Hand-over after the visit to the operator of three underground shopping streets.

After a fire or an earthquake the radio below ground is dead. Their emergency team needs a remotely driven rescue robot that lays a network cable behind it and leaves a working radio relay every 50 m. Their own workshop will build two a year.

**The load.** They already own the relay sets. Each has a router of 70 × 37 × 18.5 mm, a battery of 68 × 37 × 18.5 mm and 50 m of flat cable, 5 × 1.5 mm, with an RJ45 plug at each end. Allow 2 kg a set with whatever holds it, and 26 kg in all. One run must cover at least 550 m. Relays must not run flat while they are stowed.

**The way.**
- Ticket gates leave 550 mm, and a stuck shutter leaves 650 mm of height.
- The service lift takes 1.8 m of length.
- Ramps rise 1 in 8. The robot must hold there when power fails or someone presses stop.
- Door thresholds are up to 20 mm high.
- Stairs have 180 mm risers and 270 mm treads (34°). They are only scouted, and the cable load may stay at the foot.
- Floors are dusty and strewn with broken ceiling panels.

**Duty.** At least 0.3 m/s, and half an hour at full drive power on one charge. The operator must see ahead, and must see each relay land. Four people carry the loaded machine down, so 80 kg is the limit.

**Money and making.** They aim at EUR 60,000 a machine without the relay sets. The workshop is a machining and fitting shop. It has no budget for moulds or dies, and two fitters do all the assembly.

The designer's answer:

### What the mall asks for

26 kg at 2 kg a set makes 13 sets, or 650 m. I budget 20 kg for what drives and 9 kg for what carries the sets: 55 kg in all.

- Ramp: 55 × 9.81 × 0.124 = 67 N, plus about 27 N of rolling drag, makes 94 N.
- Stair, without the load: 20 × 9.81 × sin 34° = 110 N.

### Where thirteen cable sets can ride

| Choice | Option | At the brief's limits | Result |
|---|---|---|---|
| Vehicle | Sets between the tracks | 398 + 2 × 167 = 732 mm wide | fails the 550 mm gate |
| | Tractor and trailer | 460 mm wide | chosen |
| Reels | One behind another | 13 × 224 mm = 2.9 m | fails the lift |
| | Two tiers | 179 + 448 + 69 mm for roof and antenna = 696 mm | fails the shutter |
| | Side by side on one axis | 351 mm wide | chosen |
| Stairs | Tracks alone | 470 mm over a nose pitch of 324 mm: sometimes one nose | tips |
| | Tracks with four flippers | about 750 mm: always two noses | chosen |

### A reel built round its relay

Router and battery lie either side of the hub. Their far corners reach 67 mm from the axis, which sets the 140 mm core. Four cables side by side fill 20 mm. 24 layers hold 53 m within 214 mm, so the flanges are 224 mm across. With flanges and a gap for the linking cable, the pitch is 27 mm.

The reels turn as one pack on a 17 mm hexagon bar, so their linking cables stay plugged in and need no slip ring. The reel that pays out reaches the trailer by radio. A magnet in each lid keeps the next reel's relay switched off until the two part.

Two rollers bear the pack. A lead screw pushes it sideways, one pitch a step. Each reel hangs by its collar in a hook on the one behind. When the hook's mouth comes round, the free reel rolls down a 10° lane. Going down a 1 in 8 ramp, 3° of that is left.

Across the trailer, 33 mm for the lane, 351 mm of reels and 14 mm of pusher fill the 398 mm between the cheeks.

### Six motors inside two belts

Spine and side plates stand 156 mm apart. A track motor with its gear case takes 154 mm, so all six gearmotors lie across the hull inside the belts. One motor drives each side. The pulley shaft runs out through the hollow flipper axle and also drives the flipper belts. A ribbed plate backs each belt's lower run.

| Axis | Needs | Drive gives | Bearings and structure |
|---|---|---|---|
| Track, each side | stair: 110 N × 44.6 mm / 2 = 2.5 N m | 8.8 N m rated, 20 peak (100 W, 43:1 and 2.5:1) | 12 mm shaft: 59 MPa at 20 N m, before the keyway; its notch and the keys' seats in the aluminium hubs are still to be worked out |
| Flipper | tractor on one pair: 98 N × 147 mm = 14.4 N m | 30 N m rated, 45 peak (50 W, 319:1 and 2.5:1) | outer bearing: 98 N × 56.5 / 21.5 = 260 N from the wheel, and about as much from the gear |
| Reels | 0.35 m/s of cable, almost slack | 2.8 N m; 0.385 m/s at the bare core | rollers bear 255 N |
| Ejector | 291 N square to the two rollers × 0.5 = 146 N | 250 N at 25 mm/s | 15 mm rail guide takes the tilt: 146 N × 157 mm = 23 N m, of about 58 that its block stands |
| Camera tilt | 2 N × 14 mm = 0.03 N m | 0.2 N m | bought unit |

### A hitch that pulls low

The drawbar turns down behind the tractor to a lug 117 mm above the floor. The hitch yaws 60° and rolls 20° each way, and it pitches at both ends. If the tractor hangs on the lug's stop, 40 N m twists the tow bar. Half goes to each end: 20 N m in a 14 × 20 mm section is 22 MPa.

### Materials and processes for two a year

Moulds are out, so shapes come from plate, bar, profile and powder.

| Pieces | Material | Process and what it asks |
|---|---|---|
| Spine, side plates, belly plates, gear cases, cheeks | aluminium 6061-T6 | milled; pockets open to a face |
| Flipper arms, flipper axles | aluminium 7075-T6 | milled; turned |
| Main pulleys, root hubs | aluminium 6061-T6 | turned; keyways broached through |
| Spur gears of tracks and flippers | 16MnCr5 | hobbed, case-hardened |
| Pulley shafts | 42CrMo4 | turned, ground |
| Tip wheels | acetal | turned as two shells |
| Trailer frame | aluminium 6063-T6 | sawn profile, drilled in jigs |
| Tow bar, knees, hangers | aluminium 6061-T6 | laser-cut plate, tapped |
| Trailer walls | PP | routed sheet |
| Reel drums, camera bracket | PA12 | sintered; hooks need no tool |
| Tractor's deck plates and guards | 5052, PET, acrylic | laser-cut |

Bought: gearmotors, belts, linear guide, lead screw, bearings, cameras, lamps, routers, computer, battery packs and skate wheels.

### Leads, assembly and service

Motor leads rise through slots in the spine to boards on an open deck. Power and bus cross the hitch in slack loops tied to the drawbar. In the trailer, clips in the frame's slots keep the leads off belts and reels.

The fitters build spine, pulleys and side plates first. The main belts slide on from the side, then the flippers go on. An eccentric bush at each tip tightens the flipper belt. The deck follows. In the trailer, the reel drive drops into the open frame before roof and walls close it. Reels load through the open rear. Each battery pack pulls out sideways once the flippers are swung clear and its latch plate is off.

### Check against the brief

| Target | Verdict |
|---|---|
| 550 m, a relay every 50 m | length met: 650 m; the drop with 3° of slope left is to be tested |
| 26 kg of sets | met: the ejector needs 146 N of its 250 N, and 146 N on each roller bends its 24 × 2 mm tube at 12 MPa, against a yield of about 170 |
| Relays stay charged when stowed | to be tested: magnet and reed switch; the first reel has no neighbour before it, so only its hand switch keeps it off |
| 550 mm gate | met: 460 mm over screw heads |
| 650 mm shutter | met: 554 mm over the trailer's antenna |
| 1.8 m lift | met: 1.61 m, flippers folded in |
| 80 kg | to be weighed: 55 kg by budget, but the parts as drawn come near 70 kg, which would raise the tractor's own loads by a third |
| 0.3 m/s | met: 7.78 rad/s × 44.6 mm = 0.347 m/s |
| Half an hour at full drive power | to be tested: 170 Wh / 269 W (tracks 200, reels 30, network 35, the cameras' lamps 4) = 38 min, before motor losses and with the flippers at rest. Half an hour leaves 301 W for the 230 W of tracks and reels, so motors and boards must reach 76% efficiency, or the packs must grow |
| Ramp 1 in 8 | drive met: 94 N × 44.6 mm / 2 = 2.1 N m of 8.8; grip to be tested: 118 N at a friction of 0.6 against 94 N |
| Hold on power loss or stop | power-off brakes fitted; to be tested |
| 20 mm threshold | missed from a standstill at a square edge |
| Stairs, scouting | missed by remote control: the hitch pin and the leads must first be undone by hand; the climb is to be tested. The pin needs a remote release, the leads plugs that pull apart, and the trailer a brake that falls in as they part; the radio link past its dead router is to be tested. Coupling up again stays handwork, so stairs would come last in a run; the operator has yet to be asked whether that will do |
| Dust | sealed bearings, and closed gear cases on the tractor, but open gears at the ejector; to be tested |
| Broken ceiling panels | open: the trailer's front rollers meet a panel's edge as they meet a threshold, so they must sit higher before a trial on rubble |
| View ahead and of the drop | pan and tilt camera in front, fisheye at the rear. In the dark both would be blind, so there is a headlamp in the front guard and a lamp over the exit lane. Ahead, 250 lm in a 60° cone (0.84 sr) make 298 cd, or 12 lux at 5 m. Behind, 80 lm over π sr make 25 cd, or 25 × cos 51° × sin 51° / 0.61² = 33 lux on the floor 0.4 m from the sill. A camera needs about 1 lux; to be tested in the dark and in dust. The headlamp doesn't turn with the camera |
| EUR 60,000 | not costed; served by sawn profile, bought drives and belts, and no moulds. Parts and fitters' hours must be priced before release |

The threshold is the weakest point. The trailer's front rollers meet the edge with their 66 mm rims, 15 mm below the axle, so the pull is about twice a front load of 235 N: some 460 N, far above the tractor's grip. With a run-up, 3.3 J of motion and 3.5 J of pull exceed the 4.2 J of lift, which is still to be tested. The front rollers must sit higher, with their belts sloping up to them, so that the edge meets a slope and no rim. How steep it may be for the tractor's grip has to be worked out, and so has the step that is left for the front wheels, which stand 3 mm lower than the belts; these wheels and the front sill may have to make room.

Three more limits remain:
- The trailer can't take stairs.
- Beyond 35° of yaw the drawbar enters the sweep of a rear flipper that lies back, so the controller must steer within that or hold those flippers forward.
- The open deck keeps stones off the boards, but not water, and the motor board on the trailer's roof lies bare. Sprinklers and hoses make water likely after a fire, so this stays open: the boards need closed covers or a coating, and the operator must say how wet it gets.

### Doorsteps and a trailer that won't let go

The changes to rollers and hitch aren't in the model that follows yet, and both hold up its release: as drawn, the robot can stick at a threshold and can't leave its trailer to scout stairs.

design.py (build123d, millimetres) builds the pieces and their assembly, and ends with product, the parts list, where each made piece names the folder of its shop programs. Part 1 of 6:

FILE: design.py
"""Rescue cable-laying robot: a tracked tractor with four flippers, and the trailer that pays out and drops its relay reels.

X is the direction of travel, Y is to the left, and the trailer's open end stands at X = 0."""

import math

from build123d import *


# ---------------------------------------------------------------- tractor: tracks and flippers
TRACTOR_X = 1215
PULLEY_SPAN = 469.5  # leaves the 1220 mm belt 1 mm of slack: it slides on at any tolerance, and would need 8 mm to climb its teeth
HALF_SPAN = PULLEY_SPAN / 2
BELT_PITCH, BELT_TOOTH, BELT_BACK = 10, 2.5, 2  # AT10
PULLEY_TEETH = 28
PITCH_R = PULLEY_TEETH * BELT_PITCH / 2 / math.pi
PULLEY_R = 43.6
GROOVE_DEPTH, GROOVE_FLOOR, GROOVE_FLANK = 2.8, 5, 25
GROOVE_CORNER = 2.1
MAIN_BELT_Y, MAIN_BELT_W, MAIN_CLEAT = 12, 167, 6
FLIPPER_BELT_W, FLIPPER_CLEAT = 30, 4
ARM_LENGTH, ARM_DROP = 147.4, 22  # for a 700 mm belt; a flipper reaches 234 mm, so front and rear pass each other
TENSION_THROW, TENSION_TURN, TENSION_D, TENSION_FLANGE = 2.5, 45, 18, (23, 2)  # the tip axle's eccentric bush
ARM_T, ARM_ROOT_R, ARM_TIP_R = 5, 46, 28
TIP_R, TIP_SHELL_T, TIP_PLATE_T, TIP_GUIDE = 78, 16, 3, 2
TIP_SCREW_R, TIP_VENT_R, TIP_VENT_D, TIP_RIBS, TIP_SKIN, TIP_HEAD_D = 30, 64, 3.5, 6, 3, 8
AXLE_Z = TIP_R + BELT_TOOTH + BELT_BACK + FLIPPER_CLEAT + ARM_LENGTH * math.sin(math.radians(ARM_DROP))

# Stations along each pulley axis, from the middle of the spine outward.
SPINE_T = 20
SPINE_Y = SPINE_T / 2
DRUM_Y, DRUM_L = 11, 132
DRUM_HUB_L, DRUM_STEP, DRUM_WALL, DRUM_RING, DRUM_BORE = 12, (72, 3.5), 7, 18, 77
GEAR_SEAT_D, IDLER_RELIEF = 62, 1.2  # outside the gear's seat the drum stands back from the idler's teeth
CAP_D, CAP_T = 78, 8
SLEEVE_Y, FLIPPER_GEAR_Y = 134.5, 153
SIDE_Y, SIDE_T = 166, 8
ARM_Y = 181
ROOT_Y, ROOT_W, ROOT_HUB_D, ROOT_CUP_D, ROOT_CUP_DEPTH = 189, 31, 76, 68, 11
TIP_Y = 187
TIP_W = 2 * TIP_SHELL_T + TIP_PLATE_T
SHAFT_D, SHAFT_Y, SHAFT_L = 12, 4, 205.1
KEY_W, KEY_L, KEY_TOP, KEY_DEPTH = 4, 16, 7.8, 2.5  # DIN 6885 for a 12 mm shaft
KEYS_Y = (20.5, 199)
SLEEVE_HEX, ARM_PILOT_D, ARM_SCREW_R, TRACK_SCREW_R = 21, 32, 21.5, 23

# Spur trains: pinion, idler, wheel; 2.5 to 1
MODULE, GEAR_W, BACKLASH = 1.5, 12, 0.12
WHEEL_TEETH, PINION_TEETH, FLIPPER_IDLER_TEETH, TRACK_IDLER_TEETH = 45, 18, 17, 46
FLIPPER_IDLER_U, FLIPPER_REACH = (MODULE * (FLIPPER_IDLER_TEETH + teeth) / 2 for teeth in (WHEEL_TEETH, PINION_TEETH))  # from wheel to idler, and on to the pinion
TRACK_IDLER_U, TRACK_REACH = (MODULE * (TRACK_IDLER_TEETH + teeth) / 2 for teeth in (WHEEL_TEETH, PINION_TEETH))
FLIPPER_MOTOR_U, TRACK_MOTOR_U = FLIPPER_IDLER_U + FLIPPER_REACH, TRACK_IDLER_U + TRACK_REACH
CASE_H, CASE_PLATE, CASE_ROOM, CASE_PLAY, CASE_BOSS, CASE_LIP = 20, 6, 36, 1, (40, 2.5), 2
FLIPPER_CASE_W, FLIPPER_CASE_END, TRACK_CASE_W, TRACK_CASE_END, TRACK_CASE_R = 66, 48, 60, 70, 40.4
FLIPPER_CASE_SCREWS, FLIPPER_CASE_DOWEL = [(x, s * 27.5) for x in (-5, 33) for s in (-1, 1)], (14, 27.5)  # from the idler's pin
TRACK_CASE_SCREWS, TRACK_CASE_DOWEL = [(x, s * y) for x, y in ((-32, 33), (62, 24)) for s in (-1, 1)], (48, 24)
DOWEL_SLOT = (6.5, 9)  # long, deep
GEARHEAD_D, GEARHEAD_PILOT, GEARHEAD_SCREW_R = 42, 24, 17.5
FLIPPER_MOTOR_L, TRACK_MOTOR_L, IDLER_PIN_D = 114, 134, 8
HOME_SENSOR_U, HOME_SENSOR_Z, HOME_SENSOR_L = 104, 27, 12

END_WASHER_D, END_WASHER_T = 16, 1.5

# Lightening holes: diameter, radius of their circle, count
DRUM_HOLES, CAP_HOLES, FLIPPER_GEAR_HOLES, IDLER_HOLES = (14, TRACK_SCREW_R, 4), (16, 27.5, 8), (9, 21.75, 8), (16, 20, 6)
GEAR_WEB, GEAR_RIM_D, FLIPPER_GEAR_HUB_D, TRACK_PILOT_D, ROOT_BOSS_D, ROOT_WEB = 4, 55, 32, 28, 23, 4

# N m and degrees a second at the joint: 100 W through 43:1 and 50 W through 319:1, each then 2.5:1
TRACK_RATING = {"rated": 8.8, "peak": 20, "speed": 446, "brake": True}
FLIPPER_RATING = {"rated": 30, "peak": 45, "speed": 40, "brake": True}

# Hull
SPINE_R, SIDE_R, RISER_H, RISER_X = 47, 40, 72, (-223, 210)
CROSS_X, CROSS_T, CROSS_H, CROSS_SCREW_Z = 50, 8, 75, 30
SLIDE_L, SLIDE_T, SLIDE_Y, SLIDE_NOTCH, SLIDE_SCREW_Y = 370, 3, (8.3, 168.7), (45, 31), (45, 135)
BELLY_SKIN, BELLY_RIB, BELLY_RIBS_X, BELLY_LAND, BELLY_BEVEL = 1.5, (3.5, 7), (0, 92, 136, 181), 10, 1.5  # a rib's width and height
CABLE_WAYS, SPINE_POCKETS = ((0, 26), (60, 82)), ((134, 158), (175, 193))  # from and to, each side of the middle
CABLE_WAY_W, WINDOW_H, SPINE_WEB, RISER_POCKETS, RISER_POCKET_DEPTH = 12, 60, 3, ((112, 152), (168, 200)), 24
SPINE_HOLE_D, SPINE_HOLE_R, SHAFT_HOLE_D, SLEEVE_HOLE_D, RING_RELIEF = 18, 31, 21, 34, 0.5
SIDE_SKIN, SIDE_DOWEL_D, SLIDE_GROOVE, SLIDE_REBATE = 2.5, 5, 2, 3
BATTERY_W, BATTERY_H, SOCKET_L, SOCKET_SCREW_X = 88, 50, 26, 36
LATCH_SCREW_X, LATCH_Z, LATCH_H, LATCH_T = 62, 14, 22, 2

# ---------------------------------------------------------------- tractor: deck (X from the middle of the tractor)
DECK_X, DECK_W, BASE_T, CLEAR_T, GUARD_T = (-225, 190), 170, 3, 4, 3
BASE_Z = AXLE_Z + RISER_H
LOWER_POST_L, UPPER_POST_L, POST_D = 64, 71, 8
MID_Z = BASE_Z + BASE_T + LOWER_POST_L
TOP_Z = MID_Z + CLEAR_T + UPPER_POST_L
TOP_X = (-42, 149)
BASE_SCREWS_X = (-210, -103, 103, 160)
LOWER_POSTS = [(x, y) for x in (-211, -15, 176) for y in (-68, 68)]
UPPER_POSTS = [(x, y) for x in (-35, 142) for y in (-78, 78)]
GUARD_Y, GUARD_INSET, GUARD_TAB, SIDE_TABS, END_TABS = 78.5, 6.5, 20, (-150, 110), (-40, 40)
BOARD_L, BOARD_W, BOARD_T, BOARD_INSET, STANDOFF_L = 100, 60, 1.6, 4, 8
BOARD_HOLES = [(x * (BOARD_L / 2 - BOARD_INSET), y * (BOARD_W / 2 - BOARD_INSET)) for x in (-1, 1) for y in (-1, 1)]
POWER_BOARD_X = (-80, BOARD_L / 2)  # it is longer than a motor board, and stands on six posts
POWER_HOLES = BOARD_HOLES + [(POWER_BOARD_X[0] + BOARD_INSET, y * (BOARD_W / 2 - BOARD_INSET)) for y in (-1, 1)]
MOTOR_BOARDS = ((-70, 43, 0), (70, 43, 0), (70, -43, 180))  # rear flippers, front flippers, tracks: x, y, turn
POWER_BOARD = (-70, -43, 0)
MOTOR_PLUGS = {"motor 1": (-22, -23.5), "motor 2": (22, -23.5), "supply": (-43, 8.7), "bus in": (32, 25), "bus out": (20, 25), "inputs": (-12, 25)}
DRIVER_Y, DRIVER_H = -3, 3.7  # the bridge drivers lie in line with their plugs
POWER_PLUGS = {"drive 1": (-36.4, 23), "drive 2": (-25.1, 23), "drive 3": (-13.8, 23), "drive 4": (-1.3, 23), "battery 2": (15.6, 24.6), "battery 1": (32.4, 24.6), "switch": (-44, 8), "stop": (-44, -2), "trailer": (-30, -2),
               "ready": (-44, -12), "lamps": (-34, -24.5), "router": (-22, -24.5), "hub": (-10, -24.5), "camera": (2, -24.5), "computer": (14, -24.5),
               "resistor": (-58.5, 24), "thermistor 1": (-76, 11), "thermistor 2": (-76, 3), "bus out": (-76, -6), "bus in": (-76, -16)}
XT60_PITCH, MEGA_FIT_PITCH, POWER_LEAD_D = 7.2, 5.7, 4  # each of their contacts takes one silicone lead of AWG 12
RESISTOR_AT, RESISTOR_SIZE, RESISTOR_HOLES = (2, 38), (16, 50, 16), [(-10.7, -19.85), (10.7, 19.85)]  # a 50 W aluminium-housed resistor
GUARD_SLOT = (-40, 46)
STOP_X, SWITCH_AT, READY_AT, LAMPS = -185, (20, 20), (48, 24), ((-200, -58), (-160, -58))
LAMP_D, LAMP_H = 15, 13  # short enough for the slack run of the belt to pass under
HUB_AT, HUB_SIZE = (-74, -52), (98, 46, 26)
COMPUTER_AT, COMPUTER_SIZE = (50, -52), (114, 46, 28)
ROUTER_AT, ROUTER_SIZE = (-172, 0), (105, 126, 30)
ROUTER_ANTENNA_Y, ANTENNA_L = 45, 60
CONVERTER_AT, CONVERTER_SIZE = (-40, -38), (44, 58, 38)
IMU_AT, IMU_SIZE = (88, -38), (66, 40, 18)
MID_CABLE_HOLE = (10, 0)
CAMERA_X, CAMERA_TILT_Z = 77, 85

# ---------------------------------------------------------------- hitch
YAW_X, SHELF_Z, SHELF_END = -265, 52, -277  # from the middle of the tractor and from its axles
YAW_RANGE, ROLL_RANGE = 60, 20
PITCH_RANGE, LUG_RANGE = (-40, 60), (-60, 40)  # on its tracks the tractor noses up a 34 degree stair, and goes down a 195 mm step ahead of the trailer
YAW_SENSOR_D, YAW_SENSOR_H, YAW_SENSOR_EAR, YAW_SENSOR_SCREW_Y, YAW_MAGNET = 24, 11, 2.5, 20, (6.5, 14, 3)
HITCH_PIN_D, STOP_PIN_D, STOP_PIN_R, STOP_PIN_DEPTH = 10, 10, 22, 16
SWIVEL_H, SWIVEL_PIN_Z, SWIVEL_R, SWIVEL_REACH, TONGUE_W = 24.6, 10, 27, 24, 10
YAW_POST_L, YAW_POST_HEAD, YAW_SEAT = 30, 7, 5  # ISO 7379; the shoulder stands in a bored seat and leaves the swivel 0.4 of end float
DRAWBAR_L, DRAWBAR_W, DRAWBAR_SLOPE, FORK_THROAT = 150, 20, 24, 11
NECK_SLOPE, NECK_BEND, EYE_H = 52, 22, 28  # behind its leg the drawbar turns down, to pull the trailer low
PITCH_X, PITCH_Z = TRACTOR_X + YAW_X - SWIVEL_REACH, AXLE_Z + SHELF_Z + 0.1 + SWIVEL_PIN_Z
LUG_X, LUG_Z = 643, 117
NECK_L = (PITCH_Z + DRAWBAR_L * math.sin(math.radians(DRAWBAR_SLOPE)) - LUG_Z) / math.sin(math.radians(NECK_SLOPE))
TAIL_L = PITCH_X - DRAWBAR_L * math.cos(math.radians(DRAWBAR_SLOPE)) - NECK_L * math.cos(math.radians(NECK_SLOPE)) - LUG_X
LUG_D, LUG_W, LUG_H, LUG_BACK, LUG_STEM_D = 38, 34, 24, 19, 20
LUG_FOOT_W, LUG_FOOT_T, LUG_FOOT_Z, LUG_BLOCK_W, LUG_CLIP_ROOM, LUG_SCREWS_Y = 100, 7, (-22, 17), 40, (28, 5), (-42, -27, 27, 42)
TIES_X, BESIDE_DRAWBAR = (115, 55), (12.6, 17.2, 20.8)  # ties: up the leg, and up the neck
TOW_BAR_H, TOW_PAD_H, TOW_SCREWS_Z = 14, 28, (0, 36)

# ---------------------------------------------------------------- trailer: frame and walls
BOX_L, BOX_W, BOX_TOP = 600, 450, 485
BAR, ANGLE_T, PANEL_T = 20, 3, 3
SLOT_W, SLOT_LIP, SLOT_ROOM, SLOT_FLOOR, CORE_HOLE = 6.2, 1.8, 11, 3.9, 4.2  # 20 x 20 profile with 6 mm slots
BAR_Y, INSIDE_W = (BOX_W - BAR) / 2, BOX_W - 2 * BAR
RAIL_Z, SKIRT_Z = 76, 42
SILL_TOP = RAIL_Z + BAR / 2 + ANGLE_T
TOP_RAIL_Z = BOX_TOP - BAR / 2
REAR_POST_X, FRONT_POST_X = ANGLE_T + BAR / 2, BOX_L - BAR / 2
NOSE_X, NOSE_SLOPE = 476, 40
NOSE_Z = BOX_TOP - (BOX_L - NOSE_X) * math.tan(math.radians(NOSE_SLOPE))
NOSE_L = (BOX_L - NOSE_X) / math.cos(math.radians(NOSE_SLOPE))
KNEE_DEPTH, KNEE_LAP, KNEE_PAD, KNEE_SCREW, NOSE_SCREWS = 15, 24, 14, 14, (45, 115)
WALL_SCREWS = ((REAR_POST_X, 100), (REAR_POST_X, TOP_RAIL_Z), (456, TOP_RAIL_Z), (FRONT_POST_X, 356), (FRONT_POST_X, 100))
ROOF_SCREWS_X, FRONT_SCREWS_Z = (40, 250, 420), (120, 310)
RIB_PITCH, RIB_GAP, RIB_DEPTH = 8, 2, 0.6
STRIP_Z, STRIP_H = 381, 22
WHEEL_D, WHEEL_W, WHEELS_X, WHEEL_Y = 62, 24, (48, 246, 487), 208.5
FORK_T, FORK_GAP, FORK_L, FORK_TIP, FORK_SCREW_X = 2, 27, 48, 11, 17
FORK_DROP = RAIL_Z - BAR / 2 - WHEEL_D / 2
SKID_AXLES_X, SKID_Z, SKID_Y, SKID_W = (8, 572), 35, 17, 145
SKID_TUBE_D, SKID_TUBE_WALL, SKID_FLANGE_D, SKID_FLANGE_T, SKID_AXLE_D = 55, 1.5, 66, 4, 8
SKID_HUB = 4.7
RUNNER_X, RUNNER_Z, RUNNER_T, RODS_X, ROD_Z, ROD_D, ROD_TAB = (42, 538), (7.7, 60), 12, (120, 420), 44, 16, 24  # inside the skid belts
RUNNER_HOLES = (26, 42, 6)  # diameter, pitch, count
HANGERS_Y, HANGER_T, HANGER_W, HANGER_SCREW_Z = (-170, 0, 170), 6, 14, 77
STRUT_ROOT, STRUT_NECK, STRUT_PLAY = 10, 6, 0.2  # from each front hanger back to the front runner rod
RAMP_SLOPE, RAMP_L, RAMP_WINDOW, RAMP_SCREWS_S = 10, 280, 185, (85, 165)
SLIDE_STRIPS_Y, SLIDE_STRIP_L, SLIDE_STRIP_W, SLIDE_STRIP_T = (-124, -40, 40, 124, 179.5), 178, 20, 1.5
FISHEYE_AT, FISHEYE_DROP, FISHEYE_SCREWS, BRACKET_W, BRACKET_PAD = (-26, 447), 42, (14, 14), 60, 7
BRACKET_SCREW_Y, BRACKET_EAR_T = 36, 4
REAR_LAMP_AT, REAR_LAMP_HOLE = (-180, 474), (30, -180, 6)  # over the exit lane: y and z on the header; x, y and diameter of its lead's hole in the roof
ROOF_ROUTER_AT, ROOF_BOARD = (190, -15), (305, -90, 90)
ROOF_CONVERTER_AT, ROOF_CONVERTER_SIZE = (345, -178), (56, 32, 22)
TERMINALS_AT, TERMINALS_SIZE, TERMINALS = (422, -172), (16, 56, 14), 4
ROOF_CABLE_HOLES, ROOF_HOLE_D = ((400, 185), (400, -185)), 20
CLIP_ROOM, CLIP_WALL, CLIP_L = (8.2, 4.2), 1, 10  # for a motor's lead between two sensors' leads
RAIL_CLIPS_X, POST_CLIPS_Z, TOP_CLIP_X = (445, 555), (155, 320), 420  # they keep the leads off gears, belts and reels

# ---------------------------------------------------------------- trailer: reel drive and ejector
CHEEK_Y, CHEEK_T, CHEEK_X, CHEEK_SCREWS_X = 199, 6, (60, 557), (120, 330, 520)
JOURNAL_HOLE_D, MOTOR_PILOT_D, SCREW_HOLE_D = 13, 12, 11
CONVEYOR_S, CONVEYOR_N, CONVEYOR_W, CONVEYOR_RIB_PITCH = (203, 305), -11, 389, 11
ROLLER_TUBE_D, ROLLER_TUBE_WALL, ROLLER_SPREAD = 24, 2, 60
JOURNAL_D, JOURNAL_FLAT, JOURNAL_PLUG, ROLLER_COLLAR, ROLLER_SHOULDER = 8, 3.5, 12, 3, 1.4
ROLLER_LEAD_IN, PEDESTAL_HEAD_R = 2.5, 9.5  # a reel that is drawn onto the key bar passes over the pedestal and rides up the roller's collar
ROLLER_END_Y = CHEEK_Y - 0.1 - ROLLER_SHOULDER - ROLLER_COLLAR
PEDESTAL_Y, PEDESTAL_R, PEDESTAL_SCREW_Z, PEDESTAL_SCREW_X = -156, 11, 122, 6
SHORT_ROLLER_END_Y = PEDESTAL_Y + CHEEK_Y - ROLLER_END_Y
REELS, REEL_R, REEL_W, REEL_GAP, REEL_FLANGE = 13, 112, 27, 3.8, 1.5  # the gap to the next reel passes the cable that joins them
REEL_CORE_D, REEL_WALL, REEL_FLOOR, REEL_LID_T, REEL_SCREW_R = 140, 2, 2.4, 2, 62
REEL_X, REEL_Z, PACK_Y, COIL_D, CABLE_T = 469, 291, -166, 214, 1.5
KEY_BAR_AF, KEY_BAR_Y, KEY_BAR_JOURNAL, REEL_HUB_D, REEL_HUB_PLAY = 17, PACK_Y + 2.5, 15, 32, 1
COLLAR_D, COLLAR_T, HOOK_D, HOOK_PLAY, HOOK_END_PLAY, HOOK_ARM, HOOK_FLARE, HOOK_ROOT = 39.4, 1.5, 48, 1.2, 0.5, 5, 2, 0.8
HUB_VEE, FLANGE_HOLES = (12.4, 12, 22), (24, 89, 16)  # a vee's width, depth and outer diameter
BUSH_D, BUSH_L, BUSH_PILOT_D, BUSH_SCREW_R = 46, 10, 24, 17
ROLLER_Z = REEL_Z - math.sqrt((REEL_R + ROLLER_TUBE_D / 2) ** 2 - ROLLER_SPREAD ** 2)
REEL_ROUTER, REEL_CELLS, REEL_UNIT_H = (70, 37, -38.5), (68, 37, 38.5), 18.5  # length, width, offset from the axis
NOTCH_R, NOTCH_W, PLUG_WINDOW_W, SWITCH_WINDOW, SWITCH_WINDOW_Y = 98, 16, 36, (34, 12), 44
PORT_X, RJ45, CORE_SLOT, CORE_SLOT_TURN = 27, (11.9, 8.3, 13), (14, 10), -18  # the socket's width, height and depth; the slot passes its plug
RELIEF_AT, RELIEF_D, RELIEF_WAIST, RELIEF_THROAT, RELIEF_FLANGE, RELIEF_RIB = (37, 2), 10, 7, 6.2, 2, (4, 39)
REED_AT, REED_SIZE, MAGNET_AT = (23, 0), (3, 14, 3), (24, 8.5)  # beside the hub, where the reels' play on the key bar moves them least
REED_POCKET, LEAD_X, LEAD_Z = (3.4, 14.4, 1.4), 48, 15
GEARMOTOR_D, GEARMOTOR_L, GEARMOTOR_SCREW_R = 37, 92, 15.5
HTD_PITCH, HTD_LINE, HTD_GROOVE, HTD_BACK, HTD_W = 5, 0.57, (1.6, 2.2), 1.7, 9  # 5M: the pitch line over the tips; a groove's radius and depth
MOTOR_TEETH, BAR_TEETH, REEL_BELT_SPAN, REEL_BELT_SLOPE, MOTOR_SHIFT = 15, 60, 190.4, 54, 1.5  # for a 575 mm belt; the motor slides so far each way to tension it
BAR_PULLEY_FLANGE, BAR_PULLEY_CUP_D, BAR_PULLEY_WEB, BAR_PULLEY_HUB, BAR_PULLEY_HOLES, BAR_PULLEY_HEX = (116, 1.2), 84, 3, (24, 5.5), (18, 27.5, 6), 12
MOTOR_PULLEY_R, ROLLER_PULLEY_R, ROUND_BELT_D, PULLEY_Y, PULLEY_L = 28, 13, 4, 206, 16
CORD_PULLEY_L, CORD_RIM, KEY_HOLES = 17, 6, (7, 16, 3)
SCREW_Z, SCREW_LEAD, EJECTOR_TEETH = 134, 4, 44
EJECTOR_MOTOR_AT = (REEL_X + MODULE * EJECTOR_TEETH, SCREW_Z)
CARRIAGE_L, CARRIAGE_W, CARRIAGE_Z, NUT_D, NUT_L, NUT_FLAT, FLAG_X, FLAG_Z = 36, 56, (120, 150), 18, 22, 8, -46, 136
PUSHER_T, PUSHER_SCREWS = 10, [(x, y) for x in (-21, 21) for y in (10, -7)]
PUSHER_Y, PAD_D, PAD_T, PAD_HOLE_D, PAD_SCREW_R = CHEEK_Y - PUSHER_T, 72, 4, 22, 30
RAIL_W, RAIL_H, RAIL_Y, RAIL_SCREWS_Y = 15, 10, (-211, 204), (-160, -80, 0, 80, 160)  # MGN15, tapped from below
BLOCK_L, BLOCK_W, BLOCK_H, BLOCK_GAP, BLOCK_HOLES, BLOCK_Y = 58.8, 32, 16, 4, 25, 172  # MGN15H
BED_W, BED_H, BED_TOP, BED_SCREW_X, BED_SCREW_Z = 20, 16, CARRIAGE_Z[0] - BLOCK_H, 5, 95
EJECTOR_STROKE = 2 * CHEEK_Y - CARRIAGE_L - PUSHER_T
LANE_S, LANE_W, LANE_SCREWS_S, LANE_SCREW_N = (324, 508), 35, (350, 452), -7
APRON_S, APRON_Y, APRON_SCREWS = (324, 400), (-195.5, -90), ((335, -181), (388, -181))
CURB_X, CURB_Z = 374, 216  # the right cheek stands so high beside the exit lane
GUIDE_T, GUIDE_N, GUIDE_DEPTH, GUIDE_Y, GUIDE_FLANGES_S = 1.5, 237.5, 30, (-195.5, -165.5), ((72, 552), (92, 420))  # right and left; N is taken from the ramp's underside
GUIDE_SCREWS_S, GUIDE_SCREW_N, GUIDE_TAB_W, GUIDE_WING_W = (59, 567), 260, 13, 24
ROLL_OUT = 600
REEL_RATING = {"rated": 2.8, "peak": 4.3, "speed": 315}  # 30 W through 18:1 and the toothed belt's 4:1; at the peak a bare core pulls its cable with 61 N
EJECTOR_RATING = {"rated": 250, "peak": 340, "speed": 25}
LIMIT_SENSOR_AT, INDEX_R, INDEX_TURN, INDEX_HOLE_D = (429, 128), 53, -35, 5
DROP_SENSOR_AT, COIL_SENSOR_AT, GUIDE_SENSOR_L = (104, -181), (497, -154.5), 6  # on the guide: up the slope, and across

# ---------------------------------------------------------------- standard sizes
PITCH = {3: 0.5, 4: 0.7, 5: 0.8, 6: 1, 8: 1.25}
CLEAR = {3: 3.4, 4: 4.5, 5: 5.5, 6: 6.6}
CAP_HEADS = {3: (5.5, 3, 2.5), 4: (7, 4, 3), 5: (8.5, 5, 4)}  # across, high, key
BUTTON_HEADS = {3: (5.7, 1.65, 2), 4: (7.6, 2.2, 2.5), 5: (9.5, 2.75, 3), 6: (10.5, 3.3, 4), 8: (14, 4.4, 5)}
SUNK_HEADS = {3: (6.72, 1.86, 2), 4: (8.96, 2.48, 2.5), 5: (11.2, 3.1, 3), 6: (13.44, 3.72, 4)}
DOWEL_FIT, WASHER_T, PLAIN_WASHER_T = 0.02, 0.5, 0.8  # a dowel's hole is reamed so much under size; DIN 137 and ISO 7089 for M4
COUNTERBORE = 7.6  # for an M4 cap screw
COUNTERSINK = {3: 6.8, 4: 9, 5: 11.3, 6: 13.5}
BEARINGS = {6901: (12, 24, 6), 6804: (20, 32, 7), 6805: (25, 37, 7), 688: (8, 16, 5)}
SEATS = {number: (outside - 0.01, width) for number, (_, outside, width) in BEARINGS.items()}  # M7
UP = (Align.CENTER, Align.CENTER, Align.MIN)
DOWN = (Align.CENTER, Align.CENTER, Align.MAX)
CUT = Mode.SUBTRACT


# ================================================================ sketches and features that many pieces share
def polar(r, degrees):
    return r * math.cos(math.radians(degrees)), r * math.sin(math.radians(degrees))


def facing(at, out, along=None):
    """A place whose Z points out of a face."""
    return Location(Plane(at, x_dir=along, z_dir=out))


def chamfered(*corners):
    """Corners (r, z) or (r, z, chamfer) of a turned section."""
    points = []
    for k, corner in enumerate(corners):
        here = Vector(corner[:2])
        for other in (corners[k - 1], corners[(k + 1) % len(corners)]) if len(corner) > 2 else ():
            points.append(here + (Vector(other[:2]) - here).normalized() * corner[2])
        points += [here] * (len(corner) == 2)
    return [(round(p.X, 4), round(p.Y, 4)) for p in points]


def half_section(points):
    with BuildSketch(Plane.XZ) as sketch:
        Polygon(*points, align=None)
    return sketch.sketch


def outline(*corners):
    """A flat shape through corners (x, y) or (x, y, radius)."""
    area = sum(a[0] * b[1] - a[1] * b[0] for a, b in zip(corners, corners[1:] + corners[:1]))
    with BuildSketch() as sketch:
        Polygon(*[c[:2] for c in (corners if area > 0 else corners[::-1])], align=None)
        for x, y, radius in (c for c in corners if len(c) > 2):
            fillet(sketch.vertices().sort_by_distance((x, y))[0], radius)
    return sketch.sketch


def panel(x0, x1, y0, y1, radius=0):
    return outline(*[(x, y, radius)[:3 if radius else 2] for x, y in ((x0, y0), (x1, y0), (x1, y1), (x0, y1))])


def teardrop(first, second, apart):
    """Two circles, at the origin and along X, with their tangents."""
    lean = 90 + math.degrees(math.asin((second - first) / apart))
    (a, b), (c, d) = polar(first, lean), polar(second, lean)
    with BuildSketch() as sketch:
        with BuildLine():
            ThreePointArc((a, b), (-first, 0), (a, -b))
            Line((a, -b), (apart + c, -d))
            ThreePointArc((apart + c, -d), (apart + second, 0), (apart + c, d))
            Line((apart + c, d), (a, b))
        make_face()
    return sketch.sketch


def round_teardrop(first, second, apart, pitch):
    """Evenly spaced places round a teardrop, about a pitch apart, from its far end; Y points outward."""
    lean = math.pi / 2 + math.asin((second - first) / apart)
    far, span, near = second * lean, apart * math.sin(lean), first * (math.pi - lean)
    half, places = far + span + near, []
    count = round(2 * half / pitch)
    for k in range(count):
        run, side = half - abs(half - 2 * half * k / count), 1 if k < count / 2 else -1
        along = min(max(run - far, 0), span) / span
        angle = math.degrees(min(run, far) / second + max(run - far - span, 0) / first)
        x, y = polar(second + (first - second) * along, angle)
        places.append(Location((x + apart * (1 - along), side * y), side * angle - 90))
    return places


def core_depth(d, depth):
    return depth + 3 * PITCH[d]


def tapped(d, depth):
    """A blind tapped hole at each current place, with its core hole and drill point."""
    core = (d - PITCH[d]) / 2
    Cylinder(d / 2, depth, align=DOWN, mode=CUT)
    Cylinder(core, core_depth(d, depth), align=DOWN, mode=CUT)
    with Locations((0, 0, -core_depth(d, depth))):
        Cone(0, core, 0.6 * core, align=DOWN, mode=CUT)


def bored(d, depth):
    Cylinder(d / 2, depth, align=DOWN, mode=CUT)


def reamed(d, depth):
    """A blind dowel hole with its drill point."""
    bored(d, depth)
    with Locations((0, 0, -depth)):
        Cone(0, d / 2, 0.3 * (d - 0.2), align=DOWN, mode=CUT)


def seat(d, depth):
    """A bored seat with its lead-in."""
    bored(d, depth)
    Cone(d / 2, d / 2 + 0.4, 0.4, align=DOWN, mode=CUT)


def countersunk(d, depth):
    bored(CLEAR[d], depth)
    Cone(CLEAR[d] / 2, COUNTERSINK[d] / 2, (COUNTERSINK[d] - CLEAR[d]) / 2, align=DOWN, mode=CUT)


def lightened(d, r, count, length):
    with PolarLocations(r, count):
        Cylinder(d / 2, length, align=UP, mode=CUT)


def keyway(length):
    Box(KEY_TOP, KEY_W, length, align=(Align.MIN, Align.CENTER, Align.MIN), mode=CUT)


def tip_radius(teeth):
    return MODULE * (teeth + 2) / 2


def tooth_gaps(teeth):
    """The gaps of a 20 degree involute gear; a tooth stands on +X."""
    angle, pitch, tip = math.radians(20), MODULE * teeth / 2, tip_radius(teeth) + 0.2
    base, root = pitch * math.cos(angle), pitch - 1.25 * MODULE
    involute = lambda a: math.tan(a) - a
    half = lambda r: math.pi / teeth - (MODULE * math.pi / 2 - BACKLASH) / (2 * pitch) - involute(angle) + involute(math.acos(min(1, base / r)))
    flank = lambda r, side: polar(r, side * math.degrees(half(r)))
    low = max(root, base)
    with BuildSketch() as gap:
        with BuildLine():
            for side in (1, -1):
                ThreePointArc(flank(low, side), flank((low + tip) / 2, side), flank(tip, side))
                if root < base:
                    Line(flank(root, side), flank(base, side))
            Line(flank(root, 1), flank(root, -1))
            Polyline(flank(tip, 1), (tip + 1, 0), flank(tip, -1))
        make_face()
    with BuildSketch() as gaps:
        with PolarLocations(0, teeth, 180 / teeth):
            add(gap.sketch)
    return gaps.sketch


def belt_groove():
    """One AT10 groove, on +X."""
    floor, rise = PULLEY_R - GROOVE_DEPTH, GROOVE_DEPTH + 0.5
    mouth = GROOVE_FLOOR / 2 + rise * math.tan(math.radians(GROOVE_FLANK))
    return outline((floor, -GROOVE_FLOOR / 2, GROOVE_CORNER), (floor + rise, -mouth), (floor + rise, mouth), (floor, GROOVE_FLOOR / 2, GROOVE_CORNER))


def belt_grooves():
    groove = belt_groove()
    with BuildSketch() as grooves:
        with PolarLocations(0, PULLEY_TEETH):
            add(groove)
    return grooves.sketch


def sectors(inner, outer, rib, corner, boss=0):
    """The six pockets between the ribs of a tip wheel."""
    with BuildSketch() as sketch:
        Circle(outer)
        Circle(inner, mode=CUT)
        with PolarLocations(outer / 2, TIP_RIBS):
            Rectangle(outer + 2, rib, mode=CUT)
        if boss:
            with PolarLocations(TIP_SCREW_R, TIP_RIBS):
                Circle(boss, mode=CUT)
        fillet(sketch.vertices(), corner)
    return sketch.sketch


def turned(section):
    with BuildPart() as part:
        revolve(half_section(section), axis=Axis.Z)
    return part.part


# ================================================================ tractor: hull
def cable_ways():
    return [(-CABLE_WAYS[0][1], CABLE_WAYS[0][1])] + [(a, b) if side > 0 else (-b, -a) for a, b in CABLE_WAYS[1:] for side in (1, -1)]


def slide_grooves(end):
    """The belly plate's groove runs on to the end that has no gears on that side."""
    length, height = SLIDE_L - 2 * SLIDE_NOTCH[0] + 4, (CROSS_H + SLIDE_T + 0.2) / 2
    with BuildSketch() as grooves:
        with Locations((0, height)):
            SlotOverall(length, SLIDE_T + 0.2)
        with Locations((end * SLIDE_NOTCH[0] / 2, -height)):
            SlotOverall(length + SLIDE_NOTCH[0], SLIDE_T + 0.2)
    return grooves.sketch


def slide_rebates():
    with BuildSketch() as rebates:
        for y in (-1, 1):
            add(panel(-SLIDE_L / 2 - 4, SLIDE_L / 2 + 4, y * CROSS_H / 2, y * (SIDE_R + 10), 3.5))
    return rebates.sketch


def pinion_seat():
    """For the bearing on the far end of a motor's shaft; its floor is relieved under the inner ring."""
    seat(*SEATS[6901])
    bored(SHAFT_HOLE_D, SEATS[6901][1] + RING_RELIEF)


def spine_pockets(end):
    """They open to the side that has no gears at that end."""
    with BuildSketch() as pockets:
        for a, b in SPINE_POCKETS:
            add(panel(end * a, end * b, -WINDOW_H / 2, WINDOW_H / 2, 6))
        with Locations(*[(end * (HALF_SPAN + polar(SPINE_HOLE_R, a)[0]), polar(SPINE_HOLE_R, a)[1]) for a in (0, -45, -90, 90)[:3 + (end > 0)]]):
            Circle(SPINE_HOLE_D / 2)
    return pockets.sketch


def riser_slots(spans):
    with BuildSketch() as slots:
        for a, b in spans:
            add(panel(a, b, -CABLE_WAY_W / 2, CABLE_WAY_W / 2, 5.5))
    return slots.sketch


def make_spine():
    """Lies in XY: X along the tractor, Y up from the pulley axes."""
    ends = (-1, 1)
    with BuildPart() as spine:
        with BuildSketch() as plan:
            SlotCenterToCenter(PULLEY_SPAN, 2 * SPINE_R)
            add(outline((SHELF_END, 0), (RISER_X[1] + 8, 0), (RISER_X[1] + 8, SPINE_R), (RISER_X[1], SPINE_R, 6), (RISER_X[1], RISER_H, 3), (RISER_X[0], RISER_H, 3), (RISER_X[0], SHELF_Z, 6), (SHELF_END, SHELF_Z, 2)))
            fillet(plan.vertices().sort_by_distance((SHELF_END, SHELF_Z / 2))[0], 6)
            for a, b in cable_ways():
                add(panel(a, b, -WINDOW_H / 2, WINDOW_H / 2, 6), mode=CUT)
            with Locations(*[(end * CROSS_X, 0) for end in ends]):
                Rectangle(CROSS_T, CROSS_H, mode=CUT)
                with GridLocations(CROSS_T - 2, CROSS_H - 6.2, 2, 2):
                    Circle(3.3, mode=CUT)
            for end in ends:
                with Locations((end * HALF_SPAN, 0)):
                    Circle(SHAFT_HOLE_D / 2, mode=CUT)
                with Locations((end * (HALF_SPAN - TRACK_IDLER_U), 0)):
                    Circle((IDLER_PIN_D - DOWEL_FIT) / 2, mode=CUT)
                with Locations((end * SOCKET_SCREW_X, 0), *[(end * (HALF_SPAN - TRACK_IDLER_U - u), y) for u, y in TRACK_CASE_SCREWS]):
                    Circle(2, mode=CUT)
                with Locations((end * (HALF_SPAN - TRACK_IDLER_U - TRACK_CASE_DOWEL[0]), TRACK_CASE_DOWEL[1])):
                    Circle((SIDE_DOWEL_D - DOWEL_FIT) / 2, mode=CUT)
        extrude(amount=SPINE_Y, both=True)
        for side in ends:
            with Locations(*[facing((end * HALF_SPAN, 0, side * SPINE_Y), (0, 0, side)) for end in ends]):
                seat(*SEATS[6901])
            extrude(Plane.XY.offset(side * SPINE_Y) * slide_grooves(side), -SLIDE_GROOVE * side, mode=CUT)
            extrude(Plane.XY.offset(side * SPINE_Y) * spine_pockets(side), SPINE_T - SPINE_WEB, dir=(0, 0, -side), mode=CUT)
            with Locations(facing((-side * (HALF_SPAN - TRACK_MOTOR_U), 0, side * SPINE_Y), (0, 0, side))):
                pinion_seat()
        top = Plane.XZ.offset(-RISER_H)
        extrude(top * riser_slots(cable_ways()), RISER_H - WINDOW_H / 2 + 6, dir=(0, -1, 0), mode=CUT)
        extrude(top * riser_slots([(end * a, end * b) for a, b in RISER_POCKETS for end in ends]), RISER_POCKET_DEPTH, dir=(0, -1, 0), mode=CUT)
        with Locations(*[facing((x, RISER_H, 0), (0, 1, 0)) for x in BASE_SCREWS_X]):
            tapped(4, 10)
        with Locations(facing((YAW_X, SHELF_Z, 0), (0, 1, 0))):
            seat(HITCH_PIN_D, YAW_SEAT)
            with Locations((0, 0, -YAW_SEAT)):
                tapped(8, 15)
        with Locations(facing((YAW_X + STOP_PIN_R, SHELF_Z, 0), (0, 1, 0))):
            reamed(STOP_PIN_D - DOWEL_FIT, STOP_PIN_DEPTH + 0.5)
        with Locations(*[facing((end * CROSS_X, -SPINE_R, 0), (0, -1, 0)) for end in ends]):
            CounterBoreHole(CLEAR[4] / 2, COUNTERBORE / 2, 4.5, SPINE_R - CROSS_H / 2)
    return spine.part


def make_side_plate():
    """Z = 0 is the inner face."""
    ends = (-1, 1)
    with BuildPart() as plate:
        with BuildSketch():
            SlotCenterToCenter(PULLEY_SPAN, 2 * SIDE_R)
            RectangleRounded(BATTERY_W + 0.6, BATTERY_H + 0.6, 5.3, mode=CUT)
            for end in ends:
                with Locations((end * HALF_SPAN, 0)):
                    Circle(SLEEVE_HOLE_D / 2, mode=CUT)
                with Locations((end * (HALF_SPAN - FLIPPER_IDLER_U), 0)):
                    Circle((IDLER_PIN_D - DOWEL_FIT) / 2, mode=CUT)
                with Locations((end * LATCH_SCREW_X, LATCH_Z), *[(end * (HALF_SPAN - FLIPPER_IDLER_U - u), y) for u, y in FLIPPER_CASE_SCREWS]):
                    Circle(2, mode=CUT)
                with Locations((end * (HALF_SPAN - FLIPPER_IDLER_U - FLIPPER_CASE_DOWEL[0]), end * FLIPPER_CASE_DOWEL[1])):
                    Circle((SIDE_DOWEL_D - DOWEL_FIT) / 2, mode=CUT)
                with Locations((end * (HALF_SPAN - HOME_SENSOR_U), HOME_SENSOR_Z)):
                    Circle(4, mode=CUT)
                with Locations(*[(end * CROSS_X, y * CROSS_SCREW_Z) for y in ends]):
                    Circle(CLEAR[4] / 2, mode=CUT)
                with Locations((end * CROSS_X, 0)):
                    Circle(SIDE_DOWEL_D / 2, mode=CUT)
        extrude(amount=SIDE_T)
        with Locations(*[facing((end * HALF_SPAN, 0, 0), (0, 0, -1)) for end in ends]):
            seat(*SEATS[6805])
        with Locations(*[facing((end * (HALF_SPAN - FLIPPER_MOTOR_U), 0, 0), (0, 0, -1)) for end in ends]):
            pinion_seat()
        with BuildSketch():
            for end in ends:
                add(panel(end * 69, end * 122, -32, 32, 5.5))
        extrude(amount=SIDE_T - SIDE_SKIN, mode=CUT)
        extrude(slide_rebates(), SLIDE_REBATE, mode=CUT)
    return plate.part


def make_cross_member():
    """Runs through the spine from one side plate to the other"""
    with BuildPart() as member:
        with BuildSketch():
            Rectangle(2 * SIDE_Y, CROSS_H - 0.05)
            for side in (-1, 1):
                for a, b in ((20, 80), (88, 148)):
                    add(panel(side * a, side * b, -25, 25, 8), mode=CUT)
        extrude(amount=CROSS_T / 2 - 0.025, both=True)
        for side in (-1, 1):
            with Locations(*[facing((side * SIDE_Y, y, 0), (side, 0, 0)) for y in (-CROSS_SCREW_Z, CROSS_SCREW_Z)]):
                tapped(4, 10)
            with Locations(facing((side * SIDE_Y, 0, 0), (side, 0, 0))):
                reamed(SIDE_DOWEL_D - DOWEL_FIT, 9.5)
            with Locations(*[facing((s * x, side * (CROSS_H - 0.05) / 2, 0), (0, side, 0)) for x in SLIDE_SCREW_Y for s in (-1, 1)]):
                tapped(3, 7)
        with Locations(facing((0, (0.05 - CROSS_H) / 2, 0), (0, -1, 0))):
            tapped(4, 10)
    return member.part


def make_slide_plate():
    """The teeth of the belt's upper run slide on it, and on the track gear case in its corner notch"""
    x, (near, far), (notch, deep) = SLIDE_L / 2, SLIDE_Y, SLIDE_NOTCH
    with BuildPart() as plate:
        extrude(outline((-x, deep, 3), (notch - x, deep, 4), (notch - x, near), (x - notch, near), (x - notch, deep, 4), (x, deep, 3), (x, far, 3), (-x, far, 3)), SLIDE_T)
        with BuildSketch():
            for a, b in ((-170, -62), (-38, 38), (62, 170)):
                add(panel(a, b, 58, 122, 10))
        extrude(amount=SLIDE_T, mode=CUT)
        with Locations(*[(end * CROSS_X, y, SLIDE_T) for end in (-1, 1) for y in SLIDE_SCREW_Y]):
            countersunk(3, SLIDE_T)
    return plate.part


def belly_span(x):
    """From where to where a rib or a bay runs across the belly plate; the outer ones end at the gear cases."""
    outer = abs(x) > BELLY_RIBS_X[-2]
    return SPINE_Y + 3 + CASE_H * (outer and x < 0), SIDE_Y - 3 - CASE_H * outer


BELLY_RIBS = sorted({end * x for x in BELLY_RIBS_X for end in (-1, 1)})


def belly_bays():
    walls = sorted([(x, BELLY_RIB[0] / 2) for x in BELLY_RIBS] + [(end * CROSS_X, BELLY_LAND / 2) for end in (-1, 1)])
    with BuildSketch() as bays:
        for (a, before), (b, after) in zip(walls, walls[1:]):
            add(panel(a + before, b - after, *belly_span((a + b) / 2), 6.5))
    return bays.sketch


def make_belly_plate():
    """Backs the belt's lower run, and bears the whole tractor on one stone. Its edges lie on spine, side plate and, at -X, the track gear case; Z points down"""
    x, (near, far), notch, deep = SLIDE_L / 2, SLIDE_Y, SLIDE_NOTCH[0], SPINE_Y + CASE_H - SLIDE_REBATE + 0.3
    with BuildPart() as plate:
        extrude(outline((-x, deep, 3), (notch - x, deep, 6.5), (notch - x, near), (x, near, 3), (x, far, 3), (-x, far, 3)), SLIDE_T)
        extrude(belly_bays(), SLIDE_T - BELLY_SKIN, mode=CUT)
        with BuildSketch():
            for at in BELLY_RIBS:
                add(panel(at - BELLY_RIB[0] / 2, at + BELLY_RIB[0] / 2, *belly_span(at)))
        extrude(amount=-BELLY_RIB[1])
        with BuildSketch(Plane.XZ):  # the belt's teeth run up a bevel at each end
            with Locations((-x, SLIDE_T), (x, SLIDE_T)):
                RegularPolygon(BELLY_BEVEL, 4)
        extrude(amount=-far, mode=CUT)
        with Locations(*[(end * CROSS_X, y, SLIDE_T) for end in (-1, 1) for y in SLIDE_SCREW_Y]):
            countersunk(3, SLIDE_T)
    return plate.part


def gear_case(plan, idler_u, idler_teeth, reach, screws, dowel_at):
    """Closed all round wheel, idler and pinion, and packed with grease. The idler's pin is the origin, and the rim stands on Z = 0."""
    with BuildPart() as case:
        extrude(plan, CASE_H)
        with BuildSketch():
            add(panel(-idler_u, reach + CASE_ROOM / 2, -CASE_ROOM / 2, CASE_ROOM / 2, 5.5))
            Circle(tip_radius(idler_teeth) + CASE_PLAY)
            with Locations((-idler_u, 0)):
                Circle(tip_radius(WHEEL_TEETH) + CASE_PLAY)
        extrude(amount=CASE_H - CASE_PLATE, mode=CUT)
        with Locations((reach, 0, CASE_H)):
            bored(GEARHEAD_PILOT, CASE_PLATE)
        with Locations(facing((0, 0, CASE_H - CASE_PLATE), (0, 0, -1))):
            seat(IDLER_PIN_D, CASE_PLATE)
        with Locations(facing((reach, 0, CASE_H - CASE_PLATE), (0, 0, -1), (1, 0, 0))):
            with PolarLocations(GEARHEAD_SCREW_R, 4, 45):
                countersunk(4, CASE_PLATE)
        with Locations(*[(*p, CASE_H) for p in screws]):
            CounterBoreHole(CLEAR[4] / 2, COUNTERBORE / 2, 3, CASE_H)
        with BuildSketch():
            with Locations(dowel_at):  # the idler's pin locates the case, and the dowel only clocks it
                SlotOverall(DOWEL_SLOT[0], SIDE_DOWEL_D, math.degrees(math.atan2(dowel_at[1], dowel_at[0])))
        extrude(amount=DOWEL_SLOT[1], mode=CUT)
    return case.part


SLEEVE_SEAT_L, SLEEVE_PASS_D = 7.5, 29


def make_flipper_gear_case():
    """Its boss holds the flipper sleeve's second bearing, and its nose backs the main belt beside the pulley"""
    half, wheel = FLIPPER_CASE_W / 2, (-FLIPPER_IDLER_U, 0)
    with BuildSketch() as plan:
        add(panel(-4, FLIPPER_CASE_END, -half, half, 4))
        with Locations(wheel):
            add(teardrop(SIDE_R, half, FLIPPER_IDLER_U - 4))
    with BuildPart() as case:
        add(gear_case(plan.sketch, FLIPPER_IDLER_U, FLIPPER_IDLER_TEETH, FLIPPER_REACH, FLIPPER_CASE_SCREWS, FLIPPER_CASE_DOWEL))
        with Locations((*wheel, CASE_H)):
            Cylinder(CASE_BOSS[0] / 2, CASE_BOSS[1], align=UP)
        with Locations(facing((*wheel, CASE_H - CASE_PLATE), (0, 0, -1))):
            seat(SEATS[6804][0], SLEEVE_SEAT_L)
            bored(SLEEVE_PASS_D, CASE_H)
    return case.part


def case_rebate():
    """Takes the belly plate's corner."""
    return panel(HALF_SPAN - TRACK_IDLER_U - SLIDE_L / 2 - 4, TRACK_CASE_R, -CROSS_H / 2, -TRACK_CASE_R - 10, 3.5)


def make_track_gear_case():
    """The main pulley's step runs in its lip as a gap seal, and its flanks keep the belt off the gears"""
    half, wheel = TRACK_CASE_W / 2, (-TRACK_IDLER_U, 0)
    with BuildSketch() as plan:
        with Locations((-TRACK_IDLER_U / 2, 0)):
            SlotCenterToCenter(TRACK_IDLER_U, 2 * TRACK_CASE_R)
        add(panel(0, TRACK_CASE_END, -half, half, 4))
        fillet([plan.vertices().sort_by_distance((math.sqrt(TRACK_CASE_R ** 2 - half ** 2), s * half))[0] for s in (-1, 1)], 8)
    with BuildPart() as case:
        add(gear_case(plan.sketch, TRACK_IDLER_U, TRACK_IDLER_TEETH, TRACK_REACH, TRACK_CASE_SCREWS, TRACK_CASE_DOWEL))
        with Locations((*wheel, CASE_H)):
            bored(DRUM_STEP[0] + 1, CASE_H)
            bored(2 * (PULLEY_R + CASE_PLAY), CASE_PLATE - CASE_LIP)
        extrude(Plane.XY.offset(CASE_H) * case_rebate(), SLIDE_REBATE, dir=(0, 0, -1), mode=CUT)
    return case.part


def make_battery_latch():
    with BuildPart() as latch:
        with BuildSketch():
            RectangleRounded(2 * LATCH_SCREW_X + 16, LATCH_H, 5)
            with GridLocations(2 * LATCH_SCREW_X, 0, 2, 1):
                Circle(CLEAR[4] / 2, mode=CUT)
        extrude(amount=LATCH_T)
    return latch.part


# ================================================================ tractor: one pulley axis
DRUM_WAIST_R = PULLEY_R - GROOVE_DEPTH - 0.2
DRUM_RINGS = ((DRUM_HUB_L + DRUM_STEP[1], DRUM_HUB_L + DRUM_STEP[1] + DRUM_RING), (DRUM_L - DRUM_RING, DRUM_L))

MAIN_PULLEY = chamfered((SHAFT_D / 2, 0, 0.4), (9, 0, 0.3), (9, 3), (TRACK_PILOT_D / 2 - 0.04, 3, 0.5), (TRACK_PILOT_D / 2 - 0.04, DRUM_HUB_L), (GEAR_SEAT_D / 2, DRUM_HUB_L, 0.3),
                        (GEAR_SEAT_D / 2, DRUM_HUB_L + IDLER_RELIEF), (DRUM_STEP[0] / 2, DRUM_HUB_L + IDLER_RELIEF, 0.4), (DRUM_STEP[0] / 2, DRUM_RINGS[0][0]),
                        (PULLEY_R, DRUM_RINGS[0][0], 0.5), (PULLEY_R, DRUM_RINGS[0][1]), (DRUM_WAIST_R, DRUM_RINGS[0][1]), (DRUM_WAIST_R, DRUM_RINGS[1][0]), (PULLEY_R, DRUM_RINGS[1][0]), (PULLEY_R, DRUM_L, 0.5),
                        (CAP_D / 2, DRUM_L, 0.4), (CAP_D / 2, DRUM_L - CAP_T), (DRUM_BORE / 2, DRUM_L - CAP_T), (DRUM_BORE / 2, DRUM_HUB_L + DRUM_WALL), (SHAFT_D / 2, DRUM_HUB_L + DRUM_WALL))


def make_main_pulley():
    """A drum with a toothed ring at each end, keyed to the pulley shaft"""
    with BuildPart() as drum:
        revolve(half_section(MAIN_PULLEY), axis=Axis.Z)
        extrude(belt_grooves(), DRUM_L, mode=CUT)
        keyway(DRUM_HUB_L + DRUM_WALL)
        with PolarLocations(TRACK_SCREW_R, 4, 45):
            Cylinder(2, DRUM_HUB_L + DRUM_WALL, align=UP, mode=CUT)
        lightened(*DRUM_HOLES, DRUM_HUB_L + DRUM_WALL)
    return drum.part


PULLEY_CAP = chamfered((14.5, 0), (CAP_D / 2 + 0.045, 0, 0.4), (CAP_D / 2 + 0.045, CAP_T, 0.3), (SEATS[6804][0] / 2, CAP_T, 0.4), (SEATS[6804][0] / 2, CAP_T - 7), (14.5, CAP_T - 7))


def make_pulley_cap():
    with BuildPart() as cap:
        revolve(half_section(PULLEY_CAP), axis=Axis.Z)
        lightened(*CAP_HOLES, CAP_T)
    return cap.part


CLIP_GROOVE = (SPINE_Y - SHAFT_Y - 0.05, SPINE_Y - SHAFT_Y + 1.05, 11.5)  # from, to, diameter: DIN 471 for 12 mm
PULLEY_SHAFT = chamfered((0, 0), (SHAFT_D / 2, 0, 0.5), (SHAFT_D / 2, CLIP_GROOVE[0]), (CLIP_GROOVE[2] / 2, CLIP_GROOVE[0]), (CLIP_GROOVE[2] / 2, CLIP_GROOVE[1]), (SHAFT_D / 2, CLIP_GROOVE[1]), (SHAFT_D / 2, SHAFT_L, 0.5), (0, SHAFT_L))


def make_pulley_shaft():
    """Carries the track's torque from the main pulley out to the root pulley"""
    with BuildPart() as shaft:
        revolve(half_section(PULLEY_SHAFT), axis=Axis.Z)
        with BuildSketch(Plane.YZ.offset(SHAFT_D / 2)):
            with Locations(*[(0, y - SHAFT_Y) for y in KEYS_Y]):
                SlotOverall(KEY_L, KEY_W, rotation=90)
        extrude(amount=-KEY_DEPTH, mode=CUT)
        with Locations((0, 0, SHAFT_L)):
            tapped(4, 12)
    return shaft.part


def sleeve_at(y):
    return y - SLEEVE_Y


SLEEVE_FLANGE = ARM_Y - SIDE_Y - SIDE_T - 0.5
SLEEVE_GROOVE = (sleeve_at(FLIPPER_GEAR_Y - 1.25), sleeve_at(FLIPPER_GEAR_Y + 0.05), 19)  # from, to, diameter: DIN 471 for 20 mm
FLIPPER_SLEEVE = chamfered((6.5, 0, 0.3), (10, 0, 0.5), (10, SLEEVE_GROOVE[0]), (SLEEVE_GROOVE[2] / 2, SLEEVE_GROOVE[0]), (SLEEVE_GROOVE[2] / 2, SLEEVE_GROOVE[1]), (11.9, SLEEVE_GROOVE[1], 0.8), (11.9, sleeve_at(SIDE_Y + 0.1)), (12.5, sleeve_at(SIDE_Y + 0.1), 0.4),
                           (12.5, sleeve_at(SIDE_Y + 7)), (14.25, sleeve_at(SIDE_Y + 7)), (14.25, sleeve_at(ARM_Y - SLEEVE_FLANGE)), (27, sleeve_at(ARM_Y - SLEEVE_FLANGE), 0.4), (27, sleeve_at(ARM_Y), 0.4), (ARM_PILOT_D / 2 - 0.015, sleeve_at(ARM_Y)),
                           (ARM_PILOT_D / 2 - 0.015, sleeve_at(ARM_Y + 6), 0.5), (SEATS[6901][0] / 2, sleeve_at(ARM_Y + 6), 0.4), (SEATS[6901][0] / 2, sleeve_at(ARM_Y)), (10.5, sleeve_at(ARM_Y)), (10.5, sleeve_at(ARM_Y - 1)), (6.5, sleeve_at(ARM_Y - 1)))


def make_flipper_sleeve():
    """The hollow flipper axle: a hexagon for its gear, a flange for the arm"""
    with BuildPart() as sleeve:
        revolve(half_section(FLIPPER_SLEEVE), axis=Axis.Z)
        with BuildSketch(Plane.XY.offset(SLEEVE_GROOVE[1])):
            Circle(13)
            RegularPolygon((SLEEVE_HEX - 0.1) / 2, 6, major_radius=False, mode=CUT)
        extrude(amount=sleeve_at(SIDE_Y + 0.1) - SLEEVE_GROOVE[1], mode=CUT)
        with Locations((0, 0, sleeve_at(ARM_Y))):
            with PolarLocations(ARM_SCREW_R, 6):
                bored(4, SLEEVE_FLANGE)
    return sleeve.part


WHEEL_R, PINION_R = tip_radius(WHEEL_TEETH), tip_radius(PINION_TEETH)
FLIPPER_GEAR = chamfered((SLEEVE_HEX / 2 - 0.1, 0), (WHEEL_R, 0, 0.5), (WHEEL_R, GEAR_W, 0.5), (14.25, GEAR_W), (14.25, GEAR_W + 1), (SLEEVE_HEX / 2 - 0.1, GEAR_W + 1))


def make_flipper_gear():
    with BuildPart() as gear:
        revolve(half_section(FLIPPER_GEAR), axis=Axis.Z)
        extrude(tooth_gaps(WHEEL_TEETH), GEAR_W, mode=CUT)
        with BuildSketch():
            RegularPolygon(SLEEVE_HEX / 2, 6, major_radius=False)
        extrude(amount=GEAR_W + 1, mode=CUT)
        with BuildSketch():
            Circle(GEAR_RIM_D / 2)
            Circle(FLIPPER_GEAR_HUB_D / 2, mode=CUT)
        extrude(amount=GEAR_W - GEAR_WEB, mode=CUT)
        lightened(*FLIPPER_GEAR_HOLES, GEAR_W)
    return gear.part


TRACK_GEAR = chamfered((GEAR_RIM_D / 2, 0, 0.5), (WHEEL_R, 0, 0.5), (WHEEL_R, GEAR_W, 0.5), (TRACK_PILOT_D / 2, GEAR_W, 0.4), (TRACK_PILOT_D / 2, GEAR_W - GEAR_WEB), (GEAR_RIM_D / 2, GEAR_W - GEAR_WEB, 0.5))


def make_track_gear():
    with BuildPart() as gear:
        revolve(half_section(TRACK_GEAR), axis=Axis.Z)
        extrude(tooth_gaps(WHEEL_TEETH), GEAR_W, mode=CUT)
        with PolarLocations(TRACK_SCREW_R, 4, 45):
            Cylinder(CLEAR[4] / 2, GEAR_W, align=UP, mode=CUT)
    return gear.part


IDLER_BOSS, IDLER_BORE = 0.8, 11.98  # N6 for a drawn cup needle bearing


def idler_section(teeth):
    r, end = tip_radius(teeth), GEAR_W + IDLER_BOSS
    return chamfered((IDLER_BORE / 2, -IDLER_BOSS, 0.4), (8, -IDLER_BOSS), (8, 0), (r, 0, 0.5), (r, GEAR_W, 0.5), (8, GEAR_W), (8, end), (IDLER_BORE / 2, end, 0.4))


def make_flipper_idler():
    with BuildPart() as gear:
        revolve(half_section(idler_section(FLIPPER_IDLER_TEETH)), axis=Axis.Z)
        extrude(tooth_gaps(FLIPPER_IDLER_TEETH), GEAR_W, mode=CUT)
    return gear.part


def make_track_idler():
    with BuildPart() as gear:
        revolve(half_section(idler_section(TRACK_IDLER_TEETH)), axis=Axis.Z)
        extrude(tooth_gaps(TRACK_IDLER_TEETH), GEAR_W, mode=CUT)
        lightened(*IDLER_HOLES, GEAR_W)
    return gear.part


PINION_L = 16
PINION = chamfered((SHAFT_D / 2, -IDLER_BOSS, 0.4), (9.5, -IDLER_BOSS), (9.5, 0), (PINION_R, 0, 0.5), (PINION_R, GEAR_W, 0.5), (10.5, GEAR_W, 0.5), (10.5, PINION_L, 0.5), (SHAFT_D / 2, PINION_L, 0.4))


def make_pinion():
    """Lies between the shaft's shoulder and the inner ring of the bearing in the wall"""
    with BuildPart() as gear:
        revolve(half_section(PINION), axis=Axis.Z)
        extrude(tooth_gaps(PINION_TEETH), GEAR_W, mode=CUT)
        with Locations((0, 0, -IDLER_BOSS)):
            keyway(PINION_L + IDLER_BOSS)
    return gear.part


# ================================================================ tractor: flipper
TENSION_AT = (ARM_LENGTH - polar(TENSION_THROW, TENSION_TURN)[0], -polar(TENSION_THROW, TENSION_TURN)[1])
TENSION_PINS = [polar(7, s * 135) for s in (-1, 1)]


def make_flipper_arm():
    """Z = 0 is the inner face; X runs to the tip axle."""
    with BuildPart() as arm:
        with BuildSketch():
            add(teardrop(ARM_ROOT_R, ARM_TIP_R, ARM_LENGTH))
            with Locations((88, 0)):
                add(teardrop(18, 15, 22), mode=CUT)
            with PolarLocations(ARM_SCREW_R, 6):
                Circle(CLEAR[4] / 2, mode=CUT)
        extrude(amount=ARM_T)
        with Locations(Plane.XY.reverse()):
            seat(ARM_PILOT_D, ARM_T)
        with Locations(facing((*TENSION_AT, 0), (0, 0, -1))):
            bored(TENSION_D, ARM_T)
            bored(TENSION_FLANGE[0] + 0.4, TENSION_FLANGE[1])
    return arm.part
